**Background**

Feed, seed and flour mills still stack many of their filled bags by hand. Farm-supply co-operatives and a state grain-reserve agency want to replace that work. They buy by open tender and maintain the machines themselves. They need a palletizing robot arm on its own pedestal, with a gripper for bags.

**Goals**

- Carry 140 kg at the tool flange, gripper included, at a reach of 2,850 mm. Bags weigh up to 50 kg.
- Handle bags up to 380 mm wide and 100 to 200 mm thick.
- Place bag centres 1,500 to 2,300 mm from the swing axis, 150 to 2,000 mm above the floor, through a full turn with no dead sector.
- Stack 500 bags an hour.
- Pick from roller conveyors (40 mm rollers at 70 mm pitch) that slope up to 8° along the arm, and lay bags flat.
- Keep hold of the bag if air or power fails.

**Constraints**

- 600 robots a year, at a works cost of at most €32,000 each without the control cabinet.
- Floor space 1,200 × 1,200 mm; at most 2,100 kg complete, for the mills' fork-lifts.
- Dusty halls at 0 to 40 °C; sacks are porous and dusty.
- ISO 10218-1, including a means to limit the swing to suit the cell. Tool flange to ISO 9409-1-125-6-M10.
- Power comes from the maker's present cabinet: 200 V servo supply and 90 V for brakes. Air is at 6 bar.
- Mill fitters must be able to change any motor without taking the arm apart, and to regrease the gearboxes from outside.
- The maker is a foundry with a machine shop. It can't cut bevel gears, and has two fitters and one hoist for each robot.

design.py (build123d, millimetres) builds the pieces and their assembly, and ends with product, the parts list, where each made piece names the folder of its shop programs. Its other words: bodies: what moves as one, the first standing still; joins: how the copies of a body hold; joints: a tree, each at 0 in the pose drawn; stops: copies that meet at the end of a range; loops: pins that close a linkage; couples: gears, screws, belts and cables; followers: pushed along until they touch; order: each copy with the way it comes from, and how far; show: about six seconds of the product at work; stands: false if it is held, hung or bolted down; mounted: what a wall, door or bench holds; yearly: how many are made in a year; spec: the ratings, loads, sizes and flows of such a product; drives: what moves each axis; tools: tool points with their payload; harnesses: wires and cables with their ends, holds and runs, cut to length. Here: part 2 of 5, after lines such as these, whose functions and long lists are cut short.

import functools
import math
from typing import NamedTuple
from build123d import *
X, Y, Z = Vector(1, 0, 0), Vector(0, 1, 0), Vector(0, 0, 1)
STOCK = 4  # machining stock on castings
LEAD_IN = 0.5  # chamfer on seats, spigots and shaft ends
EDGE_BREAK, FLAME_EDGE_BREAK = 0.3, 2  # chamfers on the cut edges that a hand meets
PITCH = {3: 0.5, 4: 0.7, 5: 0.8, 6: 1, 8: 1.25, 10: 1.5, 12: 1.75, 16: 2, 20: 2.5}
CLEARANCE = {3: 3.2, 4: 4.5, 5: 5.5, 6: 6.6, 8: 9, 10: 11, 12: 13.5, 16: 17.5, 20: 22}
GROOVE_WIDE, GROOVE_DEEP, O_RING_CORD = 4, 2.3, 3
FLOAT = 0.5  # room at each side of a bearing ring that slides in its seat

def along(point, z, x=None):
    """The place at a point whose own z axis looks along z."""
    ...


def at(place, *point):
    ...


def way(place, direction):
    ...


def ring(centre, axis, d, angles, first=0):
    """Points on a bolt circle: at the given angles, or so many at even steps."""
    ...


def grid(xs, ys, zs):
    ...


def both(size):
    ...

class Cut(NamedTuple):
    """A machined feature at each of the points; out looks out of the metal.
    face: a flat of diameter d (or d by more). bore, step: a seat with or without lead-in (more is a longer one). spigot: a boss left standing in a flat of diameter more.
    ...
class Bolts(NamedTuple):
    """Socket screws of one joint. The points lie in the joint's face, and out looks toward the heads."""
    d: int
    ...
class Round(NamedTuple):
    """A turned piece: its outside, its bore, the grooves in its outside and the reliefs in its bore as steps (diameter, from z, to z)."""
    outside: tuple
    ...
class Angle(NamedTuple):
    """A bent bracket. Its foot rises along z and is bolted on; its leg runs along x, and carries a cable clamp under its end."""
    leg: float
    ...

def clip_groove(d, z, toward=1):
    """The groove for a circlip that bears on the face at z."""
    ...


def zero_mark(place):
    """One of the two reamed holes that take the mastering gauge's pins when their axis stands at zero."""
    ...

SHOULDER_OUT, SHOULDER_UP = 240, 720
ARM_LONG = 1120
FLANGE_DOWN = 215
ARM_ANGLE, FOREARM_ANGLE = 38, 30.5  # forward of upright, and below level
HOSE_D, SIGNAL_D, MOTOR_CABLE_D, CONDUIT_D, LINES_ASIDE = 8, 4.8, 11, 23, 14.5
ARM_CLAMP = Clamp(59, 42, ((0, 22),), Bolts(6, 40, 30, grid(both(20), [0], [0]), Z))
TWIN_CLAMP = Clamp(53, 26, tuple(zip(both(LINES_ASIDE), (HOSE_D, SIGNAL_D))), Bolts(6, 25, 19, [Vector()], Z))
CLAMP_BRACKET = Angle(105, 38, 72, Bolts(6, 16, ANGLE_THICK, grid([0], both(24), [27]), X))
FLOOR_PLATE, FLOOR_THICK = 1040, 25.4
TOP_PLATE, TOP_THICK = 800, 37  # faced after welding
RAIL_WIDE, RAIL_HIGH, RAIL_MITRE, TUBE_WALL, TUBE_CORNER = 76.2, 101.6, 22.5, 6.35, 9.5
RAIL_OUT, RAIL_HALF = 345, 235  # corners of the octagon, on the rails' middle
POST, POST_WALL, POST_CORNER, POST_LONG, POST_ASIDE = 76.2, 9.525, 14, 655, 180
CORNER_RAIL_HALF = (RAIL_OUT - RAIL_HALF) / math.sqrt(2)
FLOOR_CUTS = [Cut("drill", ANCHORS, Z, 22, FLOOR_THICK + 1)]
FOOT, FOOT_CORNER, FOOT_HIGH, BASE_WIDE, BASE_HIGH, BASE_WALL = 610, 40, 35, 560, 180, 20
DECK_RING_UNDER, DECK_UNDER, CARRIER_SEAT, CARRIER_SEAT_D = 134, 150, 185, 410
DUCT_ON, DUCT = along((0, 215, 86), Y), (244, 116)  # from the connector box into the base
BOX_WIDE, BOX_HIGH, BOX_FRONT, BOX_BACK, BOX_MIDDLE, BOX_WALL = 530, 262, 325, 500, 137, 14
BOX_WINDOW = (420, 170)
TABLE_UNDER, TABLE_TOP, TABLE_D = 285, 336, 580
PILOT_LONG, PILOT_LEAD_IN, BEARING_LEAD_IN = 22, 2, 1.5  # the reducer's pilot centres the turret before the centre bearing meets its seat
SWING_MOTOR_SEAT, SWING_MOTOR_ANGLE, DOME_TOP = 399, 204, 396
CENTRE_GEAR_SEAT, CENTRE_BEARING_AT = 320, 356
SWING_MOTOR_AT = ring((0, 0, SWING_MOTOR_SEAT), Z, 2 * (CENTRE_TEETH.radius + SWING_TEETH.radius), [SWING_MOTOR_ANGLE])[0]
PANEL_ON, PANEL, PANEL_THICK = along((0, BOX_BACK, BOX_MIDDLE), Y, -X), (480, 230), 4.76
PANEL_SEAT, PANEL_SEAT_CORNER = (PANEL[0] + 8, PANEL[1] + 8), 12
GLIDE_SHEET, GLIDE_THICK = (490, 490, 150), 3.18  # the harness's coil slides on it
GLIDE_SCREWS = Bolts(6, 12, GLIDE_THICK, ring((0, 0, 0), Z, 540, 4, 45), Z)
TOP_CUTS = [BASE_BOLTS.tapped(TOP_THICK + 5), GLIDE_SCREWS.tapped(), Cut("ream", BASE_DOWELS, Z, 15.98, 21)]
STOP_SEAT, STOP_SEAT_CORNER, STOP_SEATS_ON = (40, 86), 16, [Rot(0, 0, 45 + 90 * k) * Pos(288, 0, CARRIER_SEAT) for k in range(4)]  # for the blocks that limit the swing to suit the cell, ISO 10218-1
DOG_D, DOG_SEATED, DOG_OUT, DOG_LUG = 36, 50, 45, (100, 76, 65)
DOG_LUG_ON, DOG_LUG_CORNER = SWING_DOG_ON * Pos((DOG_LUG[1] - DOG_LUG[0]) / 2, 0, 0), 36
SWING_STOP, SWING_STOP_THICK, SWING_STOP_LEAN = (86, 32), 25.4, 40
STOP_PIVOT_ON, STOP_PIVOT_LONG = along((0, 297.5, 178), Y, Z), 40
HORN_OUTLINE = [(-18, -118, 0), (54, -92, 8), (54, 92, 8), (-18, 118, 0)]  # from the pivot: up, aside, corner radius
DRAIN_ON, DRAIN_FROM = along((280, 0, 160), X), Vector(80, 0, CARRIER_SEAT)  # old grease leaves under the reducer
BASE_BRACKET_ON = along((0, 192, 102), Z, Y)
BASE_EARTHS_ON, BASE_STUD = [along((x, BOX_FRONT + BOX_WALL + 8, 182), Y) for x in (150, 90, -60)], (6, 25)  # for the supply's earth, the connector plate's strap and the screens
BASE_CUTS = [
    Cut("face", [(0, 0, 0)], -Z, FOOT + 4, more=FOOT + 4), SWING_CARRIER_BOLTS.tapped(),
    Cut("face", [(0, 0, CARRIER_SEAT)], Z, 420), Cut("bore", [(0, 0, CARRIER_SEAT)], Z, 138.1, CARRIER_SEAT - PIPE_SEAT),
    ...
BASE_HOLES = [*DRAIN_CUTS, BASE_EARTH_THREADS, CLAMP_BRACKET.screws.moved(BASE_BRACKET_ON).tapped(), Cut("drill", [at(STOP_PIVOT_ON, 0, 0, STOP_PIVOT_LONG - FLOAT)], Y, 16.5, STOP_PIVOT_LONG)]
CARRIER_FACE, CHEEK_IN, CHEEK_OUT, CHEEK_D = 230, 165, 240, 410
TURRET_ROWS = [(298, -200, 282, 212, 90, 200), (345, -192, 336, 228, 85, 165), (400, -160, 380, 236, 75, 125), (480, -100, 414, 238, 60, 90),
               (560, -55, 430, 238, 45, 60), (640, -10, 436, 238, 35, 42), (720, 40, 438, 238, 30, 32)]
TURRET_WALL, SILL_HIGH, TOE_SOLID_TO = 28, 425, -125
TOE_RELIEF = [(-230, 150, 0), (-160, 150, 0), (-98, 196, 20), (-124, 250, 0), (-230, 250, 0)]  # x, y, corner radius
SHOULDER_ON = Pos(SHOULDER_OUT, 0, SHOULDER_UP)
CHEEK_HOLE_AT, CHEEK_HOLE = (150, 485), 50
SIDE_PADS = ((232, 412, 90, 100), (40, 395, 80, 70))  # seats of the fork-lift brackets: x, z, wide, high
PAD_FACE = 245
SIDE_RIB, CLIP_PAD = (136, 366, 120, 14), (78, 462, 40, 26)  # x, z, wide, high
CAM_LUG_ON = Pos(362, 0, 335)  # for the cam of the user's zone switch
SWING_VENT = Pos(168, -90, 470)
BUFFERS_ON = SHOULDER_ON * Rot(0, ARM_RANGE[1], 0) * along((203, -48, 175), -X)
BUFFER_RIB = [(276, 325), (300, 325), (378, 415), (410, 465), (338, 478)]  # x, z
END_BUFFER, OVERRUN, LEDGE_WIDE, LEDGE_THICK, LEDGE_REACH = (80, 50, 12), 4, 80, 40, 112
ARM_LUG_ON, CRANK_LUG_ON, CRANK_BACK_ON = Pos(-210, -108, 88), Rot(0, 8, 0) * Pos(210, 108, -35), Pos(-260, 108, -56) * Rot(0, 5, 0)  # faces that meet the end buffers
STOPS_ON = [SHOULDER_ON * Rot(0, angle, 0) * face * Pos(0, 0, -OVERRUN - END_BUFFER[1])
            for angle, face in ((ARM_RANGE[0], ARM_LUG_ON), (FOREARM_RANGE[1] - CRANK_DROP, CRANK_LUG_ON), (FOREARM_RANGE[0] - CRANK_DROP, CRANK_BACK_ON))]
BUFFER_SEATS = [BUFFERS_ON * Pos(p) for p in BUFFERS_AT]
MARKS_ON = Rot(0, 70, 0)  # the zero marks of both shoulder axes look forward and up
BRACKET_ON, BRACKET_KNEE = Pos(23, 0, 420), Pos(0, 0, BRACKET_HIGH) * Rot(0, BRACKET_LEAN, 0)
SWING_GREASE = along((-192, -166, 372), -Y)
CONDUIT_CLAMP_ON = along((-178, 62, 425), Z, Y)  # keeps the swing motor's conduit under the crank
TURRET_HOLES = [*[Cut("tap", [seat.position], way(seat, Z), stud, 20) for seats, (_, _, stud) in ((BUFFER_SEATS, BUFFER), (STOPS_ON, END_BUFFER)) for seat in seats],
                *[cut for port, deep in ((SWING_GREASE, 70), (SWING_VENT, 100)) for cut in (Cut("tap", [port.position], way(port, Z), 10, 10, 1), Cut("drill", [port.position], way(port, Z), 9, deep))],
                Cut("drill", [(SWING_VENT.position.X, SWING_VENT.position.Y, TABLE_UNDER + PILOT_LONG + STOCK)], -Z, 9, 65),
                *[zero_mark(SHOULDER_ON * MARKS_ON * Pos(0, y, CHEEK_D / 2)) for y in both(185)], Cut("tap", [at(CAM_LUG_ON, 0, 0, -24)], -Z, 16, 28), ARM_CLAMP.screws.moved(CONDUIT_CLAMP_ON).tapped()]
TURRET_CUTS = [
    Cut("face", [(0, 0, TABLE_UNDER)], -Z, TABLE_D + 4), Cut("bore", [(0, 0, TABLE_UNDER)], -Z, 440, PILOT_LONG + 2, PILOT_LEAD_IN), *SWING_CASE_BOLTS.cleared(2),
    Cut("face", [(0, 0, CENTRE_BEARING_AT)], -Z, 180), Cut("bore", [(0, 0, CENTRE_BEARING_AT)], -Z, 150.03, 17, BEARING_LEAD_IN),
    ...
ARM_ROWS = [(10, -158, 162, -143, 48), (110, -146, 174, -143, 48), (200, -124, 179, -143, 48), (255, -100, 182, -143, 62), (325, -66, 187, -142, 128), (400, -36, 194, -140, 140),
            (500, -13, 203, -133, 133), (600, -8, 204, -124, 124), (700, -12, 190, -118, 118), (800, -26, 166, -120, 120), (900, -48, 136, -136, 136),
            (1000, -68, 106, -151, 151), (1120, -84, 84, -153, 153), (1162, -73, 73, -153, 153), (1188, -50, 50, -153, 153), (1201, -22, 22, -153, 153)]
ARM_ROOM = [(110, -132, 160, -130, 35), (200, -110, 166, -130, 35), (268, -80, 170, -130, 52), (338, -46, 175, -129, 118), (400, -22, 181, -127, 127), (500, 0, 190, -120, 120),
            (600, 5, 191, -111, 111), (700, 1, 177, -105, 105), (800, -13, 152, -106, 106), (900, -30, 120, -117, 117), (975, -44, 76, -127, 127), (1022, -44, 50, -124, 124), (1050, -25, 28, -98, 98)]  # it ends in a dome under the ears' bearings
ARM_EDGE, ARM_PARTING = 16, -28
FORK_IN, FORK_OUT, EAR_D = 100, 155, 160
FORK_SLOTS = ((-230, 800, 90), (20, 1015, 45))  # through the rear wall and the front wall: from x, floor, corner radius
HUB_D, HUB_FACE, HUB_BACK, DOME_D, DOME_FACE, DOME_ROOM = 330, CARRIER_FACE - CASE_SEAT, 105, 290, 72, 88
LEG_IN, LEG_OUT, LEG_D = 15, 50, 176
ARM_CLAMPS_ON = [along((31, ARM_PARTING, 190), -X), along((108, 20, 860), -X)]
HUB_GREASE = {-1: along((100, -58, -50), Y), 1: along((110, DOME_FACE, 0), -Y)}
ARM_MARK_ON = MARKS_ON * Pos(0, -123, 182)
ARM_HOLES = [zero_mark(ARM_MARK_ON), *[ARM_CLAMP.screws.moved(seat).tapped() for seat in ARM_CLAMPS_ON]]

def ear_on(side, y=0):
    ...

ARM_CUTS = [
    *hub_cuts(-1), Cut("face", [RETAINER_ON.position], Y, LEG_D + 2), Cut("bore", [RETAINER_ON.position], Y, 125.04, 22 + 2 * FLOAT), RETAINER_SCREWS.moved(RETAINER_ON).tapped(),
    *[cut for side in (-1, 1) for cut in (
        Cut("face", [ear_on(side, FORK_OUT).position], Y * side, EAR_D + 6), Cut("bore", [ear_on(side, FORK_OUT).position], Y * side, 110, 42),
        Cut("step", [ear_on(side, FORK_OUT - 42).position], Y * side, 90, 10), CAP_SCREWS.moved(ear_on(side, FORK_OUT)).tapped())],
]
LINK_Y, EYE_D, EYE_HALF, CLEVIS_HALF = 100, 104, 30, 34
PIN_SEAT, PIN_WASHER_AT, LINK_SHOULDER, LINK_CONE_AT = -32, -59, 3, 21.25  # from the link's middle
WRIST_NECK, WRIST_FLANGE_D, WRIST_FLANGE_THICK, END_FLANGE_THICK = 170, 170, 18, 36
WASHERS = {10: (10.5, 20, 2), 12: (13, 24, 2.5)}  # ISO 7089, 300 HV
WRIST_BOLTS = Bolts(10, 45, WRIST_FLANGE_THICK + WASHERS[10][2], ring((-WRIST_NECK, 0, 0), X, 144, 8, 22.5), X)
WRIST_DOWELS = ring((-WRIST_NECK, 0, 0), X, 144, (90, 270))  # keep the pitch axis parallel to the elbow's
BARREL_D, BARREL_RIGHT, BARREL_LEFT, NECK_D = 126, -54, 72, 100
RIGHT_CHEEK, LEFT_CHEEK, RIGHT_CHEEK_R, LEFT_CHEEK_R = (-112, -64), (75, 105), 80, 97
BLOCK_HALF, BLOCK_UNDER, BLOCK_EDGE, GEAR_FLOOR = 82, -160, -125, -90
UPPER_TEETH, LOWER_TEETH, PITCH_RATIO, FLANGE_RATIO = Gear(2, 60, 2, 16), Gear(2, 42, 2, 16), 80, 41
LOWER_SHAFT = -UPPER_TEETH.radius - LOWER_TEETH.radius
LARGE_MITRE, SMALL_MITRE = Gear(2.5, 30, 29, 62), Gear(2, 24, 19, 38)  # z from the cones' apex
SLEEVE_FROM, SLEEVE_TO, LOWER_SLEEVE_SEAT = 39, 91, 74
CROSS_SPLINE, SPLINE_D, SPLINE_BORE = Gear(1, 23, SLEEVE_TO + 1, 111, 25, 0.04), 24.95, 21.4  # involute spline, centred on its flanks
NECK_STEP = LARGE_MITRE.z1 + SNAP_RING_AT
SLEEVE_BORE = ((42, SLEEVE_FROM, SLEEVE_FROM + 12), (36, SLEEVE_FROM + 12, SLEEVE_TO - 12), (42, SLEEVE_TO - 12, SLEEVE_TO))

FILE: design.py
LOWER_SLEEVE = Round(((54.98, SLEEVE_FROM, LOWER_SLEEVE_SEAT), (84, LOWER_SLEEVE_SEAT, 80), (55, 80, SLEEVE_TO)), SLEEVE_BORE)
CROSS_CLIP_AT = CROSS_SPLINE.z0 + LOWER_TEETH.z1
CROSS_SHAFT = Round(((20.01, SMALL_MITRE.z0, CROSS_SPLINE.z0), (SPLINE_D, CROSS_SPLINE.z0, CROSS_SPLINE.z1)), grooves=(clip_groove(25, CROSS_CLIP_AT),))
UPPER_ON, LOWER_ON = along((0, 0, 0), -Y), along((0, 0, LOWER_SHAFT), -Y)
UPPER_SLEEVE_SCREWS = Bolts(5, 16, 3, ring((0, 0, -BARREL_RIGHT), Z, 72, 4, 45), Z)
UPPER_SLEEVE_CUTS = UPPER_SLEEVE_SCREWS.cleared(3)
LOWER_SLEEVE_SCREWS = Bolts(5, 16, 6, ring((0, 0, LOWER_SLEEVE_SEAT), Z, 72, (0, 180, 240, 300)), Z)
PITCH_ON, TURN_ON = along((0, LEFT_CHEEK[1], 0), Y), along((0, 0, BLOCK_UNDER), -Z)
PITCH_CARRIER = Round(((79.95, -38, -33), (124, -33, -5), (132, -5, 12), (124, 12, 22)), ((30.1, -38, -20), (40.1, -20, 0), (30.1, 0, 22)))
PITCH_CASE = Round(((145.9, -20, 0), (190, 0, 20), (150, 20, 40)), ((124.1, -20, -5.05), (132.1, -5.05, 12.05), (124.1, 12.05, 24), (30.1, 24, 32), (124.1, 32, 40)))
PITCH_INPUT = Round(((20.01, -74, -43), (30, -43, -19.95), (40, -19.95, -0.05), (30, -0.05, 32)))
PITCH_CARRIER_BOLTS = Bolts(8, 65, 46, ring((0, 0, BARREL_LEFT - LEFT_CHEEK[1]), Z, 102, 9), Z)
PITCH_CASE_BOLTS = Bolts(8, 40, 20, ring((0, 0, 0), Z, 171, 16, 11.25), Z)
PITCH_COVER = Round(((123.9, 37, 40), (152, 40, 55)), ((110, 37, 45), (0, 45, 55)))
PITCH_COVER_SCREWS = Bolts(5, 20, 9, ring((0, 0, 40), Z, 138, 8, 22.5), Z)
PITCH_CASE_CUTS = [*PITCH_CASE_BOLTS.cleared(), PITCH_COVER_SCREWS.tapped(), Cut("sink", [Vector(p.X, p.Y, 32).rotate(Axis.Z, FOREARM_ANGLE) for p in PITCH_CARRIER_BOLTS.points], Z, 15, 9)]
PITCH_COVER_CUTS = [*PITCH_COVER_SCREWS.cleared(6), Cut("tap", [Vector(0, 0, 55)], Z, 10, 12, 1)]
GEAR_COVER_ON, GEAR_COVER_THICK = along((0, RIGHT_CHEEK[0], 0), -Y), 9.53
GEAR_COVER_SCREWS = Bolts(5, 16, 4, ring((0, 0, 0), Z, 146, (0, 60, 120, 180)) + grid(both(53), [-72], [0]) + grid(both(66), [-146], [0]), Z)
GEAR_COVER_GREASE, CHEEK_GREASE, BARREL_GREASE = Vector(0, -55, GEAR_COVER_THICK), Vector(0, LEFT_CHEEK[1], -107), Vector(0, 0, BARREL_D / 2)
GEAR_COVER_CUTS = [*GEAR_COVER_SCREWS.cleared(GEAR_COVER_THICK - 4), Cut("tap", [GEAR_COVER_GREASE], Z, 10, 12, 1), Cut("bore", [Vector()], -Z, 47, 5 + 2 * FLOAT), Cut("step", [Z * (5 + 2 * FLOAT)], -Z, 43, 0.5)]
TURN_CASE = Round(((109.9, -16, 0), (150, 0, 37)), ((30.1, -16, -10), (40.1, -10, 4), (124.1, 4, 15), (132.1, 15, 28), (124.1, 28, 37)), ((148, 27, 28),))
TURN_OUTPUT = Round(((124, 4.1, 15.05), (132, 15.05, 27.95), (124, 27.95, 39)), ((0, 4.1, 35), (50, 35, 39)))
TURN_INPUT = Round(((20.01, -39, -20), (30, -20, -9.95), (40, -9.95, 4)))
PITCH_KEY_AT, TURN_KEY_AT = -59, -29
TURN_BOLTS = Bolts(12, 45, 18, grid(both(66), both(66), [0]), Z)
TOOL_FACE = FLANGE_DOWN + BLOCK_UNDER
TOOL_D, TOOL_RECESS = 160, 80  # ISO 9409-1-125-6-M10: 160 h8 and 80 H7
TOOL_FLANGE = Round(((49.98, 36, 39), (TOOL_D - 0.03, 39, TOOL_FACE)), ((0, 36, TOOL_FACE - 8), (TOOL_RECESS + 0.01, TOOL_FACE - 8, TOOL_FACE)))
FLANGE_SCREWS, FLANGE_DOWEL = Bolts(8, 20, 7, ring((0, 0, 39), Z, 102, 8, 22.5), Z), Vector(-51, 0, 39)
WRIST_MARK = zero_mark(Pos(0, -46, BARREL_D / 2))
TILT_MARKS = [zero_mark(Pos(0, -78, RIGHT_CHEEK_R)), zero_mark(along((BLOCK_HALF, 0, -148), X))]
FLANGE_MARK = zero_mark(along((TOOL_D / 2, 0, 43.5), X))
WRIST_RIM_THREADS = Cut("tap", grid([WRIST_FLANGE_THICK / 2 - WRIST_NECK], [WRIST_FLANGE_D / 2], both(8)), Y, 5, 8)  # for the user's cable clips
WRIST_CUTS = [
    Cut("face", [(-WRIST_NECK - 5, 0, 0)], -X, 112), Cut("spigot", [(-WRIST_NECK, 0, 0)], -X, 99.9, 5, WRIST_FLANGE_D + 6), Cut("step", [(-WRIST_NECK - 5, 0, 0)], -X, 80, 146),
    Cut("bore", [(-WRIST_NECK - 5, 0, 0)], -X, 88, WRIST_NECK + 5 - NECK_STEP), Cut("tap", [BARREL_GREASE], Z, 10, 15, 1),
    Cut("back", [(WRIST_FLANGE_THICK - WRIST_NECK, 0, 0)], X, 122, more=WRIST_FLANGE_D + 4), Cut("drill", WRIST_BOLTS.points, -X, CLEARANCE[10], WRIST_FLANGE_THICK + 1), WRIST_MARK,
    Cut("ream", WRIST_DOWELS, -X, 10.02, WRIST_FLANGE_THICK + 1),
    Cut("face", [(0, BARREL_LEFT, 0)], Y, BARREL_D + 4), Cut("bore", [(0, BARREL_LEFT, 0)], Y, 80, 28), PITCH_CARRIER_BOLTS.moved(PITCH_ON).tapped(21),
    Cut("face", [(0, BARREL_RIGHT, 0)], -Y, BARREL_D + 4), Cut("bore", [(0, BARREL_RIGHT, 0)], -Y, 55, 14), UPPER_SLEEVE_SCREWS.moved(UPPER_ON).tapped(15),
]
TILT_CUTS = [
    Cut("face", [(0, -3, BLOCK_UNDER)], -Z, 2 * BLOCK_HALF + 4, more=232), Cut("bore", [TURN_ON.position], -Z, 110, 17), Cut("step", [at(TURN_ON, 0, 0, -17)], -Z, 58, 32), TURN_BOLTS.moved(TURN_ON).tapped(),
    Cut("face", [(0, LEFT_CHEEK[1], -33)], Y, 200, more=268), Cut("bore", [PITCH_ON.position], Y, 146, 31), PITCH_CASE_BOLTS.moved(PITCH_ON).tapped(), Cut("tap", [CHEEK_GREASE], Y, 10, 24, 1),
    Cut("face", [(0, RIGHT_CHEEK[0], -42)], -Y, 170, more=250), Cut("step", [(0, GEAR_FLOOR, 0)], -Y, 90, 18 + FLOAT), Cut("step", [(0, GEAR_FLOOR + 18, 0)], -Y, 85, 9),
    Cut("step", [(0, GEAR_FLOOR, LOWER_SHAFT)], -Y, 86, -GEAR_FLOOR - LOWER_SLEEVE_SEAT), Cut("step", [at(LOWER_ON, 0, 0, LOWER_SLEEVE_SEAT)], -Y, 55, 62),
    LOWER_SLEEVE_SCREWS.moved(LOWER_ON).tapped(), GEAR_COVER_SCREWS.moved(GEAR_COVER_ON).tapped(),
]

# ---- Gripper; from the tool flange ----
SWIVEL_HIGH, PLATE = 64, 19.05
ADAPTER, ADAPTER_THICK = (256, 170, 30), 12.7  # stays on the wrist; the gripper is bolted to it from above
DECK_TOP = -SWIVEL_HIGH - ADAPTER_THICK
DECK, DECK_BELOW = (380, 440), DECK_TOP - PLATE
SIDE_PLATE, SIDE_PLATE_THICK, SIDE_PLATE_MIDDLE = (430, 100), 6.35, -62
SWIVEL_ROTOR = Round(((TOOL_RECESS - 0.02, -SWIVEL_HIGH - 5, -SWIVEL_HIGH), (TOOL_D, -SWIVEL_HIGH, -40.05), (148, -40.05, -7.95), (TOOL_D, -7.95, 0), (TOOL_RECESS - 0.02, 0, 6)))
SWIVEL_STATOR = Round(((196, -40, -8),), ((148.1, -40, -8),))
SWIVEL_BLOCK, SWIVEL_FACE = (80, 20, 86), LEFT_CHEEK[1] - 3
SWIVEL_BLOCK_ON, STATOR_PIN, STATOR_PIN_AT = Pos(0, SWIVEL_FACE - SWIVEL_BLOCK[1] / 2, -34), (10, 12), Vector(0, SWIVEL_FACE, 42)
SWIVEL_INLETS = grid(both(LINES_ASIDE), [SWIVEL_FACE], [14])  # air, then signals
SWIVEL_OUTLETS = [along(p - Z * 52, p.normalized(), Z) for p in ring((0, 0, 0), Z, TOOL_D, (120, 240))]
TOOL_BOLTS = Bolts(10, 90, -DECK_TOP, ring((0, 0, 0), Z, 125, 6, 30), -Z)
ADAPTER_BOLTS = Bolts(10, 30, ADAPTER_THICK, ring((0, 0, DECK_TOP), Z, 226, (-32, 0, 32, 148, 180, 212)), Z)
ADAPTER_DOWELS = ring((0, 0, DECK_TOP), Z, 226, (16, 196))
TOOL_DOWEL = Vector(62.5, 0, 0)
# A pilot centres each flange under the wrist, and a diamond pin clocks it: its two lands bear along the bolt circle only
DIAMOND_PIN, DIAMOND = Round(((10, -11, -1), (9.97, -1, 9))), (3.8, 6.6)  # half diagonals of the head's four flats, which leave lands of 2
TOOL_ON = Pos(0, 0, -FLANGE_DOWN)
ADAPTER_CUTS = [Cut("bore", [(0, 0, -SWIVEL_HIGH)], Z, TOOL_RECESS + 0.01, ADAPTER_THICK + 0.5), Cut("ream", [TOOL_DOWEL - Z * SWIVEL_HIGH], Z, 9.98, ADAPTER_THICK + 1),
                Cut("ream", [p + Z * ADAPTER_THICK for p in ADAPTER_DOWELS], Z, 10.02, ADAPTER_THICK + 1), *ADAPTER_BOLTS.cleared(),
                Cut("drill", [p - Z * SWIVEL_HIGH for p in TOOL_BOLTS.points], Z, CLEARANCE[10], ADAPTER_THICK + 1)]
FLANGE_CUTS = [*FLANGE_SCREWS.cleared(9), TOOL_BOLTS.moved(TURN_ON.inverse() * TOOL_ON).tapped(19), Cut("ream", [TOOL_DOWEL + Z * TOOL_FACE], Z, 10, 10),
               Cut("ream", [Vector(FLANGE_DOWEL.X, 0, TOOL_FACE)], Z, 9.98, 17)]
# The stator rides on its rotor alone: its pin floats in a slot of the torque arm, which only keeps it from turning
TORQUE_ARM = Angle(112, 69, 80, CLAMP_BRACKET.screws._replace(points=grid([0], both(28), [57])))
TORQUE_ARM_ON = TOOL_ON * along((0, LEFT_CHEEK[1], SWIVEL_INLETS[0].Z + TWIN_CLAMP.high / 2), Z, Y)
TORQUE_SLOT_WIDE, TORQUE_SLOT_END = STATOR_PIN[0] + 0.5, 24  # it runs through the bend, as far into the foot as into the leg
TORQUE_ARM_CUTS = [TWIN_CLAMP.screws.moved(TORQUE_ARM.clamp_on).tapped()]
TILT_CUTS.append(TORQUE_ARM.screws.moved(TORQUE_ARM_ON).tapped())
JAW_ASIDE, PILLOW_HIGH, PILLOW_X, PILLOW_BOLTS_APART = 110, 36.5, 130, 105
JAW_ON = Pos(0, JAW_ASIDE, DECK_BELOW - PILLOW_HIGH)
JAW_LONG, JAW_SHAFT_D, JAW_HUB, CLAMP_EAR, CLAMP_SLIT = 520, 25, 28, 36, 4.8
JAW_SHAFT = Round(((JAW_SHAFT_D, *both(JAW_LONG / 2)),))
LEVER_X, SWING_ARM_X, LEVER_LONG, LEVER_ANGLE = 169, 200, 138, -85
SWING_ARMS_AT = (SWING_ARM_X, -SWING_ARM_X - PLATE)
JAW_KEYS = [x + PLATE / 2 for x in SWING_ARMS_AT]
PILLOW_INSERT, PILLOW_GRUB = Round(((33.7, -14, -5), (44, -5, 5), (33.7, 5, 20)), ((JAW_SHAFT_D, -14, 20),)), Cut("tap", [Vector(0, -16.8, 15.5)], -Y, 6, 5)
SWING_ARM_OUT, SWING_ARM_WIDE, SWING_ARM_KNEE, SWING_ARM_END = 135, 32, -125, -338
TOP_BAR, TOP_BAR_Z, TINE_BAR, TINE_BAR_Z = (19.05, 38.1), -155, (25.4, 76.2), -300
TINE_D, TINE_PITCH, TINE_COUNT, TINE_DROP, TINE_REACH, TINE_BEND, TINE_TIP = 15.875, 70, 8, 180, 215, 36, 2
TINES_AT = grid([TINE_PITCH * (k - (TINE_COUNT - 1) / 2) for k in range(TINE_COUNT)], [SWING_ARM_OUT + TINE_BAR[0] / 2], [TINE_BAR_Z + TINE_BAR[1] / 2])
TINE_THREAD = Cut("tap", [Vector(0, TINE_D / 2, -20)], Y, 6, TINE_D + 2)
TINE_SCREWS = Bolts(6, 16, (TINE_BAR[0] - TINE_D) / 2, [p + TINE_THREAD.points[0] for p in TINES_AT], Y)
TOP_BAR_SCREWS = Bolts(8, 40, TOP_BAR[0], grid([*JAW_KEYS, LEVER_X + PLATE / 2], [SWING_ARM_OUT], [TOP_BAR_Z]), Y)  # the lever drives the fork by this bar, and not through the shaft
TINE_BAR_SCREWS = Bolts(8, 35, 16.4, grid(both(SWING_ARM_X + PLATE / 2), [SWING_ARM_OUT], (TINE_BAR_Z - 22, TINE_BAR_Z + 22)), Y)
TINE_BAR_CUTS = [*TINE_BAR_SCREWS.cleared(9), Cut("drill", TINES_AT, Z, 16, TINE_BAR[1] + 1), *TINE_SCREWS.cleared()]
JAW_BORE = Cut("bore", [(0, 0, PLATE)], Z, JAW_SHAFT_D + 0.03, PLATE + 0.5)
CLAMP_SCREW = Bolts(8, 50, JAW_HUB - CLAMP_SLIT / 2, [Vector(-22, -CLAMP_SLIT / 2, PLATE / 2)], -Y)
BAR_THREADS = [Cut("tap", [Vector(SWING_ARM_OUT, p.Z, PLATE / 2)], X, 8, 23) for p in TOP_BAR_SCREWS.points[:1] + TINE_BAR_SCREWS.points[:2]]
SWING_ARM_CUTS = [JAW_BORE, *BAR_THREADS, *CLAMP_SCREW.cleared(), Cut("tap", [Vector(CLAMP_SCREW.points[0].X, JAW_HUB, PLATE / 2)], Y, 8, JAW_HUB)]
ROD_PIN = ring((0, 0, 0), Z, 2 * LEVER_LONG, [LEVER_ANGLE])[0]
CYLINDER_LONG, CYLINDER_BORE, CYLINDER_STROKE, EYE_WIDE = 334, 63, 80, 21  # between its eyes, drawn in
PIVOT_LONG, PIVOT_WASHER, PILLOW_FOOT = 25, (17, 30, 3), 15
ROD_PIN_ON = JAW_ON * along((LEVER_X, 0, 0), X) * Pos(ROD_PIN)
HANGER_ON, HANGER_WIDE, HANGER_TOP = ROD_PIN_ON * Pos(-CYLINDER_LONG, 0, 0), 40, (-6, 78)
HANGER_HIGH = PILLOW_HIGH - ROD_PIN.Y
HANGER_SCREWS = Bolts(10, 40, PLATE, grid((8, 64), [HANGER_HIGH], [PLATE / 2]), Y)
PIVOT_THREAD = Cut("tap", [Vector()], -Z, 12, PLATE + 4)
HANGER_CUTS = [PIVOT_THREAD, HANGER_SCREWS.tapped()]
JAW_LEVER_CUTS = [JAW_BORE, BAR_THREADS[0], PIVOT_THREAD._replace(points=[ROD_PIN])]
HALVES = (Rot(0, 0, 0), Rot(0, 0, 180))
PILLOW_BOLTS = Bolts(10, 30, PILLOW_FOOT + WASHERS[10][2], grid(both(PILLOW_X), [s * JAW_ASIDE + e for s in (-1, 1) for e in both(PILLOW_BOLTS_APART / 2)], [DECK_BELOW]), -Z)
SIDE_PLATE_ON = along((0, DECK[1] / 2, SIDE_PLATE_MIDDLE), Y, -X)
SIDE_PLATE_SCREWS = Bolts(6, 20, SIDE_PLATE_THICK, grid((-150, -50, 50, 150), [DECK_BELOW + PLATE / 2 - SIDE_PLATE_MIDDLE], [0]), Z)
PRESS_BODY, PRESS_YOKE, PRESS_OUT, PRESS_STROKE, PRESS_GUIDES = (90, 148, 200), 15, 70, 150, both(52)
PRESS_FACE = DECK_BELOW - PRESS_BODY[2] - PRESS_OUT - PRESS_YOKE - 2
PRESS_BLOCK, PRESS_PAD, PRESS_PAD_THICK = (76.2, 150, PLATE), (420, 220), 4.76
PRESS_SCREWS = Bolts(8, 25, 12, grid(both(30), both(86), [DECK_BELOW]), -Z)
PAD_SCREWS = Bolts(8, 35, PRESS_BLOCK[2] + PRESS_PAD_THICK, grid(both(24), both(28), [0]), -Z)
PRESS_BLOCK_CUTS = [Cut("drill", PAD_SCREWS.points, Z, CLEARANCE[8], PRESS_BLOCK[2] + 1)]
VALVE, VALVE_ON, VALVE_WINDOW = (50, 130, 62), Pos(-160, 0, DECK_TOP), (42, 70)
VALVE_PORTS, VALVE_INLETS = grid((-13, 0, 13), (-22, 0, 22), [0]), grid([0], both(VALVE[1] / 2 + 3), [26])
CYLINDER_PORTS, PRESS_PORTS = grid((49, 216), [0], [-37.5]), grid([-PRESS_BODY[0] / 2], [0], (DECK_BELOW - 62, DECK_BELOW - 150))
NIPPLE = 12  # how far sockets and push-in fittings stand out of bought units
VALVE_SCREWS = Bolts(5, 20, 8, grid([0], both(73), [0]), Z)
DECK_CUTS = [Cut("sink", [p + Z * DECK_TOP for p in TOOL_BOLTS.points], Z, 20, 11), Cut("ream", ADAPTER_DOWELS, Z, 9.98, 11), VALVE_SCREWS.moved(VALVE_ON).tapped(PLATE + 2),
             ADAPTER_BOLTS.tapped(PLATE + 3), PILLOW_BOLTS.tapped(PLATE + 3), PRESS_SCREWS.tapped(PLATE + 3),
             *[cut for half in HALVES for cut in (*HANGER_SCREWS.moved(half * HANGER_ON).cleared(), SIDE_PLATE_SCREWS.moved(half * SIDE_PLATE_ON).tapped())]]

# ---- Bearings and seals: bore, outside, width; taper bearings also the widths of cone and cup ----
BALL_BEARINGS = {"Centre bearing": ("61824", 120, 150, 16), "Crank bearing": ("6016-2RS-C4", 80, 125, 22), "Tube bearing": ("6010-2RS", 50, 80, 16), "Neck bearing": ("6010-2RS-NR", 50, 80, 16),
                 "Mitre bearing": ("61904", 20, 37, 9), "Shaft bearing": ("61805-2RS", 25, 37, 7), "Cross bearing": ("6004-2RS", 20, 42, 12), "Cheek bearing": ("6011-2RS", 55, 90, 18),
                 "Cover bearing": ("61807", 35, 47, 7)}
ELBOW_BEARING, LINK_BEARING = (60, 110, 23.75, 22, 19), (35, 72, 18.25, 17, 15)
SEALS = {"Pipe seal": (100, 120, 12), "Pinion seal": (50, 72, 8), "Elbow seal": (70, 90, 10), "Link seal": (50, 72, 8), "Tube seal": (55, 72, 8), "Shaft seal": (25, 37, 7), "Cheek seal": (60, 85, 8)}
GRIP_BORES, TOOL_BUNDLE = ((-5, CONDUIT_D), (15, SIGNAL_D)), 13  # bores that grip the cables


# ======== Features that many pieces share ========
def spin(points):
    """The solid that (radius, z) points sweep round z."""
    points = [p for k, p in enumerate(points) if math.dist(p, points[k - 1]) > 1e-6]
    return Solid.revolve(Face(Wire.make_polygon([(r, 0, z) for r, z in points])), 360, Axis.Z)


def turn(sizes, mode=Mode.ADD):
    """Revolves a turned piece's section."""
    bore = Round(sizes.outside, tuple(step for step in sizes.inside if step[0])).contour(inner=True)
    if sizes.inside and not sizes.inside[0][0]:
        bore = [(0, sizes.inside[0][1]), (0, bore[0][1]), (bore[1][0], bore[0][1]), *bore[2:]]
    if sizes.inside and not sizes.inside[-1][0]:
        bore = [*bore[:-2], (bore[-2][0], bore[-1][1]), (0, bore[-1][1]), (0, sizes.inside[-1][2])]
    outside = sizes.contour()
    for side, grooves in ((outside, sizes.grooves), (bore, sizes.reliefs)):
        for d, z0, z1 in grooves:
            k = next(k for k, (_, z) in enumerate(side) if z > z0)
            side[k:k] = [(side[k][0], z0), (d / 2, z0), (d / 2, z1), (side[k][0], z1)]
    add(spin(outside + bore[::-1]), mode=mode)


def cutter(cut):
    """What one machined feature takes away; its mouth lies at z = 0."""
    r, deep, over = cut.d / 2, -cut.depth, STOCK + 0.5
    if cut.kind == "face":
        return Solid.make_box(cut.d, cut.more, over, Plane((-r, -cut.more / 2, 0))) if cut.more else Solid.make_cylinder(r, over)
    if cut.kind == "back":
        return spin([(r, 0), (cut.more / 2, 0), (cut.more / 2, 8), (r, 8)])
    if cut.kind == "groove":
        return spin([(r - 0.5, deep), (r - 0.5 + GROOVE_WIDE, deep), (r - 0.5 + GROOVE_WIDE, 0), (r - 0.5, 0)])
    if cut.kind == "spigot":
        return spin([(r, 0), (cut.more / 2, 0), (cut.more / 2, over - deep), (r - LEAD_IN, over - deep), (r - LEAD_IN, -deep), (r, -deep - LEAD_IN)])
    if cut.kind == "bore":
        lead = cut.more or LEAD_IN
        return spin([(0, deep), (r, deep), (r, -lead), (r + lead, 0), (r + lead, 1), (0, 1)])
    if cut.kind in ("step", "sink"):
        return spin([(0, deep), (r, deep), (r, 1), (0, 1)])
    pitch = cut.more or PITCH.get(cut.d, 0)
    core, floor = {"tap": (r - pitch / 2, deep - 2 * pitch), "ream": (r - 0.03, deep - 1), "drill": (r, deep)}[cut.kind]
    return spin([(0, floor - 0.6 * core), (core, floor), (core, deep), (r, deep), (r, 1), (0, 1)])


def machine(cuts):
    """Takes the faces, seats and holes out of the piece being built."""
    if cuts:
        add([along(p, cut.out) * cutter(cut) for cut in cuts for p in cut.points], mode=Mode.SUBTRACT)


def boss(start, direction, d, long, edge=0, mode=Mode.ADD):
    """A round boss or cored hole, with its far edge rounded."""
    solid = Solid.make_cylinder(d / 2, long)
    add(along(start, direction) * (solid.fillet(edge, [solid.edges().sort_by(Axis.Z)[-1]]) if edge else solid), mode=mode)


def pad(place, wide, long, high, corner, edge=0, taper=0, mode=Mode.ADD):
    """A block with round corners that stands on the place, with its far edge rounded."""
    with BuildPart(mode=Mode.PRIVATE) as block:
        with BuildSketch():
            RectangleRounded(wide, long, corner)
        extrude(amount=high, taper=taper)
        if edge:
            fillet(block.edges().group_by(Axis.Z)[-1], edge)
    add(place * block.part, mode=mode)


def blend(piece, radius, where=lambda point: True):
    """Rounds the edges along which the last feature meets the piece."""
    fillet([edge for edge in piece.edges(Select.NEW) if where(edge @ 0.5)], radius)


def even(rows, count):
    """Rows at even steps, on curves that pass through the given ones without overshoot."""
    steps = [math.hypot(b[0] - a[0], max(abs(v - u) for u, v in zip(a[1:], b[1:]))) for a, b in zip(rows, rows[1:])]
    rates = [[(v - u) / h for u, v in zip(a, b)] for a, b, h in zip(rows, rows[1:], steps)]
    slopes = [rates[0], *([2 * p * q / (p + q) if p * q > 0 else 0 for p, q in zip(a, b)] for a, b in zip(rates, rates[1:])), rates[-1]]
    out = []
    for i in range(count):
        s, k = i * sum(steps) / (count - 1), 0
        while k < len(steps) - 1 and s > steps[k]:
            s, k = s - steps[k], k + 1
        t, h = s / steps[k], steps[k]
        out.append([(1 + 2 * t) * (1 - t) ** 2 * a + t * (1 - t) ** 2 * h * p + t * t * (3 - 2 * t) * b + t * t * (t - 1) * h * q for a, b, p, q in zip(rows[k], rows[k + 1], slopes[k], slopes[k + 1])])
    return out


def rounded(corners):
    """A closed outline through (u, v, radius) corners."""
    arcs = []
    for k, (u, v, r) in enumerate(corners):
        p = Vector(u, v)
        a, b = ((Vector(corners[j % len(corners)][:2]) - p).normalized() for j in (k - 1, k + 1))
        half = math.radians(a.get_angle(b)) / 2
        arcs.append([p + a * (r / math.tan(half)), p + (a + b).normalized() * (r / math.sin(half) - r), p + b * (r / math.tan(half))] if r else [p])
    return Wire([edge for k, arc in enumerate(arcs) for edge in [Edge.make_line(arcs[k - 1][-1], arc[0])] + ([Edge.make_three_point_arc(*arc)] if arc[1:] else [])])


def blended(corners):
    """The same outline with spline corners, which loft into lighter faces than arcs."""
    return Wire([Edge.make_bezier(e @ 0, e @ 0 + (e % 0) * (0.35 * e.length), e @ 1 - (e % 1) * (0.35 * e.length), e @ 1) for e in rounded(corners).edges()])


def oblong(u0, u1, v0, v1, r, front=None, parting=None):
    """A section with round corners; with a parting, its two u sides have draft from that v."""
    front = front or r
    if parting is None:
        return blended([(u1, v0, front), (u1, v1, front), (u0, v1, r), (u0, v0, r)])
    a, b = (abs(v - parting) * math.tan(math.radians(2)) for v in (v0, v1))
    return blended([(u1 - a, v0, r), (u1, parting, 0), (u1 - b, v1, r), (u0 + b, v1, r), (u0, parting, 0), (u0 + a, v0, r)])


def flowing(plane, rows, section, count=14):
    """A smooth body through one section at each row."""
    return Solid.make_loft([plane.offset(row[0]) * section(*row[1:]) for row in even(rows, count)])


def clamp_seat(place, deep):
    """A cast seat for a cable clamp"""
    pad(place * Pos(0, 0, -deep), ARM_CLAMP.long + 6, ARM_CLAMP.wide + 6, deep, 6, edge=2)


def flank(gear, teeth, radius):
    """Half the angle that an involute tooth fills at a radius, on a wheel of so many teeth."""
    pitch_radius, nominal = gear.module * teeth / 2, math.radians(gear.pressure)
    pressure = math.acos(min(pitch_radius * math.cos(nominal) / radius, 1))
    return (math.pi * gear.module / 2 - gear.backlash) / (2 * pitch_radius) + math.tan(nominal) - nominal - math.tan(pressure) + pressure


def cut_teeth(gear):
    """Spur or spline teeth, the first on +x."""
    root, tip, step = gear.radius - 1.25 * gear.module, gear.radius + 1.25 * gear.module, 2 * math.pi / gear.teeth
    foot = max(gear.radius * math.cos(math.radians(gear.pressure)), root)
    radii = (root, foot, (foot + tip) / 2, tip)
    left, right = ([Vector(r, 0).rotate(Axis.Z, math.degrees(start + sign * flank(gear, gear.teeth, r))) for r in radii] for start, sign in ((0, 1), (step, -1)))
    with BuildSketch(Plane.XY.offset(gear.z0)) as gaps:
        with BuildLine(mode=Mode.PRIVATE) as gap:
            ThreePointArc(*left[1:])
            Line(left[3], right[3])
            ThreePointArc(*right[:0:-1])
            Polyline(*([right[1], right[0], left[0], left[1]] if foot > root else [right[1], left[1]]))
        with PolarLocations(0, gear.teeth):
            add(Face(gap.wire()))
    extrude(gaps.sketch, amount=gear.z1 - gear.z0, dir=Z, mode=Mode.SUBTRACT)


def spline_section():
    """The corners of a hub's broached spline, with a tooth space on +x."""
    spline = CROSS_SPLINE._replace(backlash=0)
    radii = [spline.radius + h * spline.module for h in (-0.85, -0.3, 0.4, 1.15)]
    return [tuple(Vector(r, 0).rotate(Axis.Z, 360 * k / spline.teeth + side * math.degrees(flank(spline, spline.teeth, r))))[:2] for k in range(spline.teeth) for side in (-1, 1) for r in radii[::-side]]


def cut_keyway(key, d, z0, z1):
    """The keyway of a hub, on +x."""
    with Locations((0, 0, z0)):
        Box(d / 2 + key.in_hub, key.wide, z1 - z0, align=(Align.MIN, Align.CENTER, Align.MIN), mode=Mode.SUBTRACT)


def cut_key_seats(key, d, places):
    """The key seats of a shaft, on +x."""
    with BuildSketch(Plane.YZ.offset(d / 2 - key.in_shaft)) as seats:
        with Locations(*[(0, z) for z in places]):
            SlotOverall(key.long, key.wide, rotation=90)
    extrude(seats.sketch, amount=key.high, mode=Mode.SUBTRACT)


def hexagon(z, across, long, mode=Mode.ADD):
    with BuildSketch(Plane.XY.offset(z)) as outline:
        RegularPolygon(across / 2, 6, major_radius=False)
    extrude(outline.sketch, amount=long, mode=mode)


def turned(sizes, cuts=()):
    with BuildPart() as piece:
        turn(sizes)
        machine(cuts)
    return piece.part


def keyway(sizes):
    """The bore that has the keyway, and the keyway's ends: right through, or into the relief."""
    return (*sizes.inside[0][:2], sizes.reliefs[0][2] - 2) if sizes.reliefs else min(sizes.inside)


def keyed_gear(sizes, gear, key):
    bore, z0, z1 = keyway(sizes)
    with BuildPart() as piece:
        turn(sizes)
        cut_teeth(gear)
        cut_keyway(key, round(bore), z0, z1)
    return piece.part


def splined_gear(sizes, gear):
    with BuildPart() as piece:
        turn(sizes)
        cut_teeth(gear)
        with BuildSketch():
            Polygon(*spline_section(), align=None)
        extrude(amount=sizes.outside[-1][2], mode=Mode.SUBTRACT)
    return piece.part


# ======== Pedestal ========
def floor_plate_outline():
    with BuildSketch() as outline:
        RectangleRounded(FLOOR_PLATE, FLOOR_PLATE, 15)
    return outline.sketch


def make_floor_plate():
    return plate(floor_plate_outline(), FLOOR_THICK, FLOOR_CUTS, FLAME_EDGE_BREAK)


def top_plate_outline():
    with BuildSketch() as outline:
        RectangleRounded(TOP_PLATE, TOP_PLATE, 15)
    return outline.sketch


def make_top_plate():
    return plate(top_plate_outline(), -TOP_THICK, TOP_CUTS, FLAME_EDGE_BREAK)


def glide_sheet_outline():
    with BuildSketch() as outline:
        RectangleRounded(*GLIDE_SHEET)
        holes(GLIDE_SCREWS)
    return outline.sketch


def make_glide_sheet():
    return plate(glide_sheet_outline(), GLIDE_THICK)


def tube_section(wide, high, wall=TUBE_WALL, corner=TUBE_CORNER):
    RectangleRounded(wide, high, corner)
    RectangleRounded(wide - 2 * wall, high - 2 * wall, corner - wall, mode=Mode.SUBTRACT)


def mitred_rail(half):
    mitre = RAIL_WIDE * math.tan(math.radians(RAIL_MITRE))
    with BuildPart() as rail:
        with BuildSketch(Plane.YZ):
            with Locations((0, RAIL_HIGH / 2)):
                tube_section(RAIL_WIDE, RAIL_HIGH)
        extrude(amount=half + mitre, both=True)
        with BuildSketch():
            Polygon((mitre - half, -RAIL_WIDE), (half - mitre, -RAIL_WIDE), (half + mitre, RAIL_WIDE), (-half - mitre, RAIL_WIDE), align=None)
        extrude(amount=RAIL_HIGH, mode=Mode.INTERSECT)
    return rail.part


def make_side_rail():
    return mitred_rail(RAIL_HALF)


def make_corner_rail():
    return mitred_rail(CORNER_RAIL_HALF)


def make_post():
    with BuildPart() as post:
        with BuildSketch():
            tube_section(POST, POST, POST_WALL, POST_CORNER)
        extrude(amount=POST_LONG)
    return post.part


# ======== Castings: first as they leave the sand, then machined ========
def machined(casting, cuts):
    with BuildPart() as piece:
        add(casting)
        machine(cuts)
    return piece.part

def base_casting():
    with BuildPart() as base:
        pad(Pos(0, 0, -STOCK), FOOT, FOOT, FOOT_HIGH + STOCK, FOOT_CORNER, taper=2)
        pad(Pos(0, 0, FOOT_HIGH - 1), BASE_WIDE, BASE_WIDE, BASE_HIGH - FOOT_HIGH + 1, 175, edge=16, taper=3)
        blend(base, 6)
        boss((0, 0, BASE_HIGH), Z, CARRIER_SEAT_D, CARRIER_SEAT + STOCK - BASE_HIGH)
        pad(along((0, 230, 88), Y), 280, 160, 110, 20)  # the neck to the connector box
        blend(base, 5, lambda p: p.Z > 10)
        pad(along((0, BOX_BACK - 2, BOX_MIDDLE), -Y), BOX_WIDE, BOX_HIGH, BOX_BACK - 2 - BOX_FRONT, 22, edge=12)
        blend(base, 5)
        pad(PANEL_ON * Pos(0, 0, -2), *PANEL_SEAT, STOCK + 2, PANEL_SEAT_CORNER)
        pad(Pos(0, 0, -STOCK), BASE_WIDE - 2 * BASE_WALL, BASE_WIDE - 2 * BASE_WALL, DECK_UNDER + STOCK, 160, edge=12, taper=3, mode=Mode.SUBTRACT)
        with PolarLocations(246, 4, 45):  # ribs under the deck
            with Locations((0, 0, 100)):
                Box(132, 18, 110)
        blend(base, 5)
        pad(DUCT_ON, *DUCT, 140, 12, mode=Mode.SUBTRACT)
        pad(along((0, BOX_BACK - 20, BOX_MIDDLE), -Y), BOX_WIDE - 2 * BOX_WALL, BOX_HIGH - 2 * BOX_WALL, BOX_BACK - 20 - BOX_FRONT - BOX_WALL, 10, edge=6, mode=Mode.SUBTRACT)
        pad(PANEL_ON * Pos(0, 0, -30), *BOX_WINDOW, 40, PANEL_SEAT_CORNER, mode=Mode.SUBTRACT)
        boss((0, 0, DECK_UNDER - 1), Z, 92, 50, mode=Mode.SUBTRACT)
        blend(base, 14, lambda p: p.Z < DECK_UNDER + 1)  # a bell mouth, over which the harness enters the pipe
        add(spin([(124, DECK_UNDER + 1), (134, DECK_RING_UNDER), (166, DECK_RING_UNDER), (176, DECK_UNDER + 1)]))  # keeps the carrier's threads blind
        pad(BASE_BRACKET_ON * Pos(-14, 0, 50) * Rot(180, 0, 0), 28, CLAMP_BRACKET.wide + 8, 44, 4, edge=3)
        for seat in BASE_EARTHS_ON:
            boss(at(seat, 0, 0, -10), Y, 34, 12, edge=2)
        with BuildSketch(Plane(STOP_PIVOT_ON).offset(-SWING_STOP_THICK - 1)):  # the swing stop's horns
            add(Face(rounded(HORN_OUTLINE)))
        extrude(amount=60, dir=Y)
        with BuildSketch(Plane(STOP_PIVOT_ON).offset(1)):
            Circle(SWING_STOP[1] / 2 + 3)
            flanks = [Vector(up, side * SWING_STOP[1] / 2).rotate(Axis.Z, side * SWING_STOP_LEAN) for side in (-1, 1) for up in (0, sum(SWING_STOP))[::-side]]
            Polygon(*flanks, align=None)
        extrude(amount=-SWING_STOP_THICK - 6, mode=Mode.SUBTRACT)
        boss(DRAIN_ON.position - X * 20, -X, 30, 196, edge=4)  # round the grease drain
        boss(DRAIN_ON.position - X * 24, X, 36, 24, edge=2)
        for seat in STOP_SEATS_ON:
            pad(seat * Pos(0, 0, -22), *STOP_SEAT, 22 + STOCK, STOP_SEAT_CORNER)
    return base.part


def make_base():
    return machined(base_casting(), BASE_CUTS + BASE_HOLES)


def arm_stop_corbel():
    """The seat of the lower arm's end buffer deepens toward the cheek that carries it"""
    half = LEDGE_WIDE / 2
    with BuildPart(mode=Mode.PRIVATE) as corbel:
        with BuildSketch(Plane(STOPS_ON[0] * along((0, 0, 0), X))):
            add(Face(rounded([(half, 0, 8), (half, -LEDGE_THICK, 8), (-half, -56, 30), (-LEDGE_REACH, -56, 0), (-LEDGE_REACH, 110, 0), (-half - 6, 0, 12)])))
        extrude(amount=half, both=True)
    return corbel.part


def crank_stop_block():
    """The seats of the crank's two end buffers, in one block"""
    half, (_, front, top) = LEDGE_WIDE / 2, STOPS_ON
    corners = [at(front, half, 0, 0), at(front, -half, 0, 0), at(front, 12 - half, 0, -LEDGE_THICK), at(top, half + 4, 0, 0), at(top, -half, 0, 0), at(top, -half, 0, -LEDGE_THICK)]
    with BuildPart(mode=Mode.PRIVATE) as block:
        with BuildSketch(Plane.XZ.offset(half - front.position.Y)):
            add(Face(rounded([(p.X, p.Z, 5) for p in corners])))
        extrude(amount=half + LEDGE_REACH, dir=Y)
        add(along(at(front, -30, half + 2, -22), Y) * spin([(0, 0), (26, 0), (half, 14), (half, LEDGE_REACH - half), (0, LEDGE_REACH - half)]))  # its root flares into the cheek
        boss((0, 0, DOME_TOP), Z, 154, SHOULDER_UP, mode=Mode.SUBTRACT)  # room for the cutter of the pipe seal's seat
    return block.part


def turret_casting():
    inner_rows = [(TABLE_TOP, *even(TURRET_ROWS[:2], 3)[1][1:]), *TURRET_ROWS[2:-1], (SHOULDER_UP + 5, *TURRET_ROWS[-1][1:])]
    inner_rows = [(z, max(x0, TOE_SOLID_TO), *sizes) for z, x0, *sizes in inner_rows]
    with BuildPart() as turret:
        add(flowing(Plane.XY, TURRET_ROWS, lambda x0, x1, y, rear, front: oblong(x0, x1, -y, y, rear, front)))
        add(flowing(Plane.XY, inner_rows, lambda x0, x1, y, rear, front: oblong(x0 + 36, x1 - 36, TURRET_WALL - y, y - TURRET_WALL, rear - 18, front - 18)), mode=Mode.SUBTRACT)
        pad(along((150, 0, SILL_HIGH + 250), X), 2 * CHEEK_IN + 4, 500, 400, 50, mode=Mode.SUBTRACT)  # open in front, over the sill
        blend(turret, 8, lambda p: p.Z < SHOULDER_UP - 1)
        pad(along((150, 0, TABLE_TOP + 240), -X), 2 * CHEEK_IN + 4, 500, 400, 8, mode=Mode.SUBTRACT)  # and behind
        with BuildSketch(Plane.XY.offset(TABLE_UNDER)):  # the walls' toes give way to the swing bolts
            for side in (-1, 1):
                add(Face(rounded([(x, side * y, r) for x, y, r in TOE_RELIEF[::side]])))
        extrude(amount=SHOULDER_UP, dir=Z, mode=Mode.SUBTRACT)
        boss((0, 0, TABLE_UNDER - STOCK), Z, TABLE_D, TABLE_TOP + 1 - TABLE_UNDER + STOCK, edge=12)
        blend(turret, 5)
        boss((0, 0, TABLE_TOP), Z, 316, DOME_TOP - TABLE_TOP, edge=22)  # over the centre gear
        blend(turret, 6)
        pad(Pos(SWING_MOTOR_AT.X, SWING_MOTOR_AT.Y, TABLE_TOP - 10), 182, 182, SWING_MOTOR_SEAT + STOCK - TABLE_TOP + 10, 26)
        pad(BRACKET_ON * Pos(82, 0, -40), 56, 36, 40 + STOCK, 8)
        blend(turret, 4)
        pad(BUFFERS_ON * Pos(0, 0, -34), 165, 80, 34, 20, edge=6)  # the buffers' seat, on two ribs
        with BuildSketch(*[Plane.XZ.offset(-seat.position.Y) for seat in BUFFER_SEATS]):
            Polygon(*BUFFER_RIB, align=None)
        extrude(amount=16, both=True)
        for side in (-1, 1):
            boss(at(SHOULDER_ON, Y * side * (CHEEK_OUT + STOCK)), Y * -side, CHEEK_D, CHEEK_OUT + STOCK - CHEEK_IN, edge=8)
            blend(turret, 4)
            boss(at(SHOULDER_ON, Y * side * 150), Y * side, 322, 100, mode=Mode.SUBTRACT)
            boss(at(SHOULDER_ON, Y * side * 150), Y * side, 338, 55, edge=4, mode=Mode.SUBTRACT)  # room for the reducer's turning flange
            boss((CHEEK_HOLE_AT[0], side * 225, CHEEK_HOLE_AT[1]), Y * side, 72, PAD_FACE - 225, edge=3)
            blend(turret, 3)
            boss((CHEEK_HOLE_AT[0], side * 200, CHEEK_HOLE_AT[1]), Y * side, CHEEK_HOLE - 2 * STOCK, 60, mode=Mode.SUBTRACT)
            for x, z, wide, high in SIDE_PADS:
                pad(along((x, side * 211, z), Y * side), wide, high, PAD_FACE - 211, 12, edge=3)
                blend(turret, 3)
            for (x, z, wide, high), face in ((SIDE_RIB, PAD_FACE - 6), (CLIP_PAD, PAD_FACE)):
                pad(along((x, side * 215, z), Y * side), wide, high, face - 215, 5, edge=2)
        for side in (-1, 1):  # on each cheek a block at the top, and a slot for prising off the motor flange
            pad(SHOULDER_ON * Rot(0, 15, 0) * Pos(0, side * 188, CHEEK_D / 2 - 10), 44, 26, 24, 6, edge=3)
            pad(SHOULDER_ON * MARKS_ON * Pos(0, side * CHEEK_OUT, CHEEK_D / 2 - 10), 40, 12, 20, 4, mode=Mode.SUBTRACT)
        pad(Pos(56, STOPS_ON[2].position.Y, DOME_TOP - 30), 80, 32, 125, 15)  # a web props the free end of the crank's stop block on the dome
        blend(turret, 5)
        add(arm_stop_corbel())
        add(crank_stop_block())
        clamp_seat(CONDUIT_CLAMP_ON, CONDUIT_CLAMP_ON.position.Z - TABLE_TOP)
        boss(at(SWING_GREASE, 0, 0, -20), -Y, 30, 20, edge=3)
        boss(at(SWING_VENT, 0, 0, -140), Z, 30, 140, edge=3)
        blend(turret, 5)
        pad(DOG_LUG_ON * Pos(0, 0, -STOCK), *DOG_LUG[:2], DOG_LUG[2] + STOCK, DOG_LUG_CORNER, edge=6)
        pad(CAM_LUG_ON * Pos(-32, 0, -24), 110, 110, 24, 24, edge=4)
        boss((0, 0, TABLE_UNDER - STOCK), Z, 432, PILOT_LONG + 2 * STOCK, mode=Mode.SUBTRACT)  # the gear chamber
        boss((0, 0, TABLE_UNDER), Z, 280, CENTRE_BEARING_AT - TABLE_UNDER, edge=4, mode=Mode.SUBTRACT)
        boss((0, 0, CENTRE_BEARING_AT), -Z, 176, STOCK)
        boss((0, 0, TABLE_UNDER), Z, 142, 92, mode=Mode.SUBTRACT)
        boss((0, 0, TABLE_UNDER), Z, 110, 130, mode=Mode.SUBTRACT)
        boss(SWING_MOTOR_AT + Z * STOCK, -Z, 106, 110, mode=Mode.SUBTRACT)
    return turret.part


def make_turret():
    return machined(turret_casting(), TURRET_CUTS + TURRET_HOLES)


def hub(side):
    """The flange and dome that close over a shoulder reducer's spur gears."""
    outline = rounded([(0, HUB_FACE + STOCK, 0), (HUB_D / 2, HUB_FACE + STOCK, 0), (HUB_D / 2, HUB_BACK, 6), (DOME_D / 2, HUB_BACK, 6), (DOME_D / 2, DOME_FACE, 14), (0, DOME_FACE, 0)])
    add(Rot(0, 90, 0) * Rot(90 - 90 * side, 0, 0) * Solid.revolve(Face(outline), 360, Axis.Y))


def hub_room(side):
    boss((0, side * (HUB_FACE + STOCK), 0), Y * -side, 262, HUB_FACE + STOCK - DOME_ROOM, edge=6, mode=Mode.SUBTRACT)


def lower_arm_core():
    return flowing(Plane.XY, ARM_ROOM, lambda *sizes: oblong(*sizes, 10), 28)


def lower_arm_casting():
    with BuildPart() as arm:
        add(flowing(Plane.XY, ARM_ROWS, lambda *sizes: oblong(*sizes, ARM_EDGE, parting=ARM_PARTING), 44))
        add(lower_arm_core(), mode=Mode.SUBTRACT)
        for x, floor, corner in FORK_SLOTS:
            pad(along((x, 0, floor + 250), X), 2 * FORK_IN, 500, 250, corner, mode=Mode.SUBTRACT)
        pad(along((-250, 0, 0), X), 2 * HUB_BACK + 14, 190, 500, 12, mode=Mode.SUBTRACT)  # the arch over the axis
        blend(arm, 4)
        pad(along((-250, ARM_PARTING, 140), X), 80, 200, 390, 25, mode=Mode.SUBTRACT)  # the harness enters here
        blend(arm, 4)
        with BuildSketch(Plane.XZ.offset(-LEG_IN - 2)):  # the second leg
            Polygon((-70, -30), (70, -30), (150, 104), (-122, 104), align=None)
        extrude(amount=LEG_IN + 7 - LEG_OUT)
        boss((0, LEG_OUT + STOCK, 0), -Y, LEG_D, LEG_OUT + STOCK - LEG_IN)
        boss((0, 0, 0), Y, 116, 60, mode=Mode.SUBTRACT)
        hub(-1)
        hub_room(-1)
        pad(HUB_GREASE[-1] * Pos(0, 0, -18), 42, 42, 18, 12, edge=3)
        boss(at(ARM_MARK_ON, 0, 0, -16), way(ARM_MARK_ON, Z), 16, 16, edge=1)  # a flat for the zero mark's drill and gauge
        with BuildSketch(Plane(ARM_LUG_ON * along((0, 0, 0), -Y))):  # meets the end buffer
            add(Face(rounded([(-32, 0, 4), (76, 0, 0), (76, 20, 0), (90, 100, 0), (-32, 22, 8)])))
        extrude(amount=28, both=True)
        for side in (-1, 1):
            boss(ear_on(side, FORK_IN).position, Y * side, EAR_D - 26, FORK_OUT - FORK_IN - 10)
            boss(ear_on(side, FORK_OUT + STOCK).position, Y * -side, EAR_D - 2, 24)
            boss(ear_on(side, FORK_OUT - 38).position, Y * side, 102, 50, mode=Mode.SUBTRACT)
        boss((0, -FORK_OUT, ARM_LONG), Y, 80, 2 * FORK_OUT, mode=Mode.SUBTRACT)
        pad(ARM_CLAMPS_ON[0] * Pos(-20, 0, -139), 176, 14, 115, 4)  # a rib that also backs the wall where the front buffers meet it
        for seat in ARM_CLAMPS_ON:
            clamp_seat(seat, 32)
    return arm.part


def make_lower_arm():
    return machined(lower_arm_casting(), ARM_CUTS + ARM_HOLES)


def clevis(pin, deep):
    """The fork for an eye of the rear link, with its bosses and cored holes."""
    pad(pin * along((0, -120, 0), Y), 2 * deep, 2 * CLEVIS_HALF, 240, 12, mode=Mode.SUBTRACT)
    boss(at(pin, 0, 0, -45), Y, 46, PIN_SEAT + 48)
    boss(at(pin, 0, 0, -45), -Y, 54, -PIN_WASHER_AT - 42)
    boss(at(pin, 0, 0, 0), -Y, 27, 70, mode=Mode.SUBTRACT)
    boss(at(pin, 0, 0, 0), Y, 42, 70, mode=Mode.SUBTRACT)
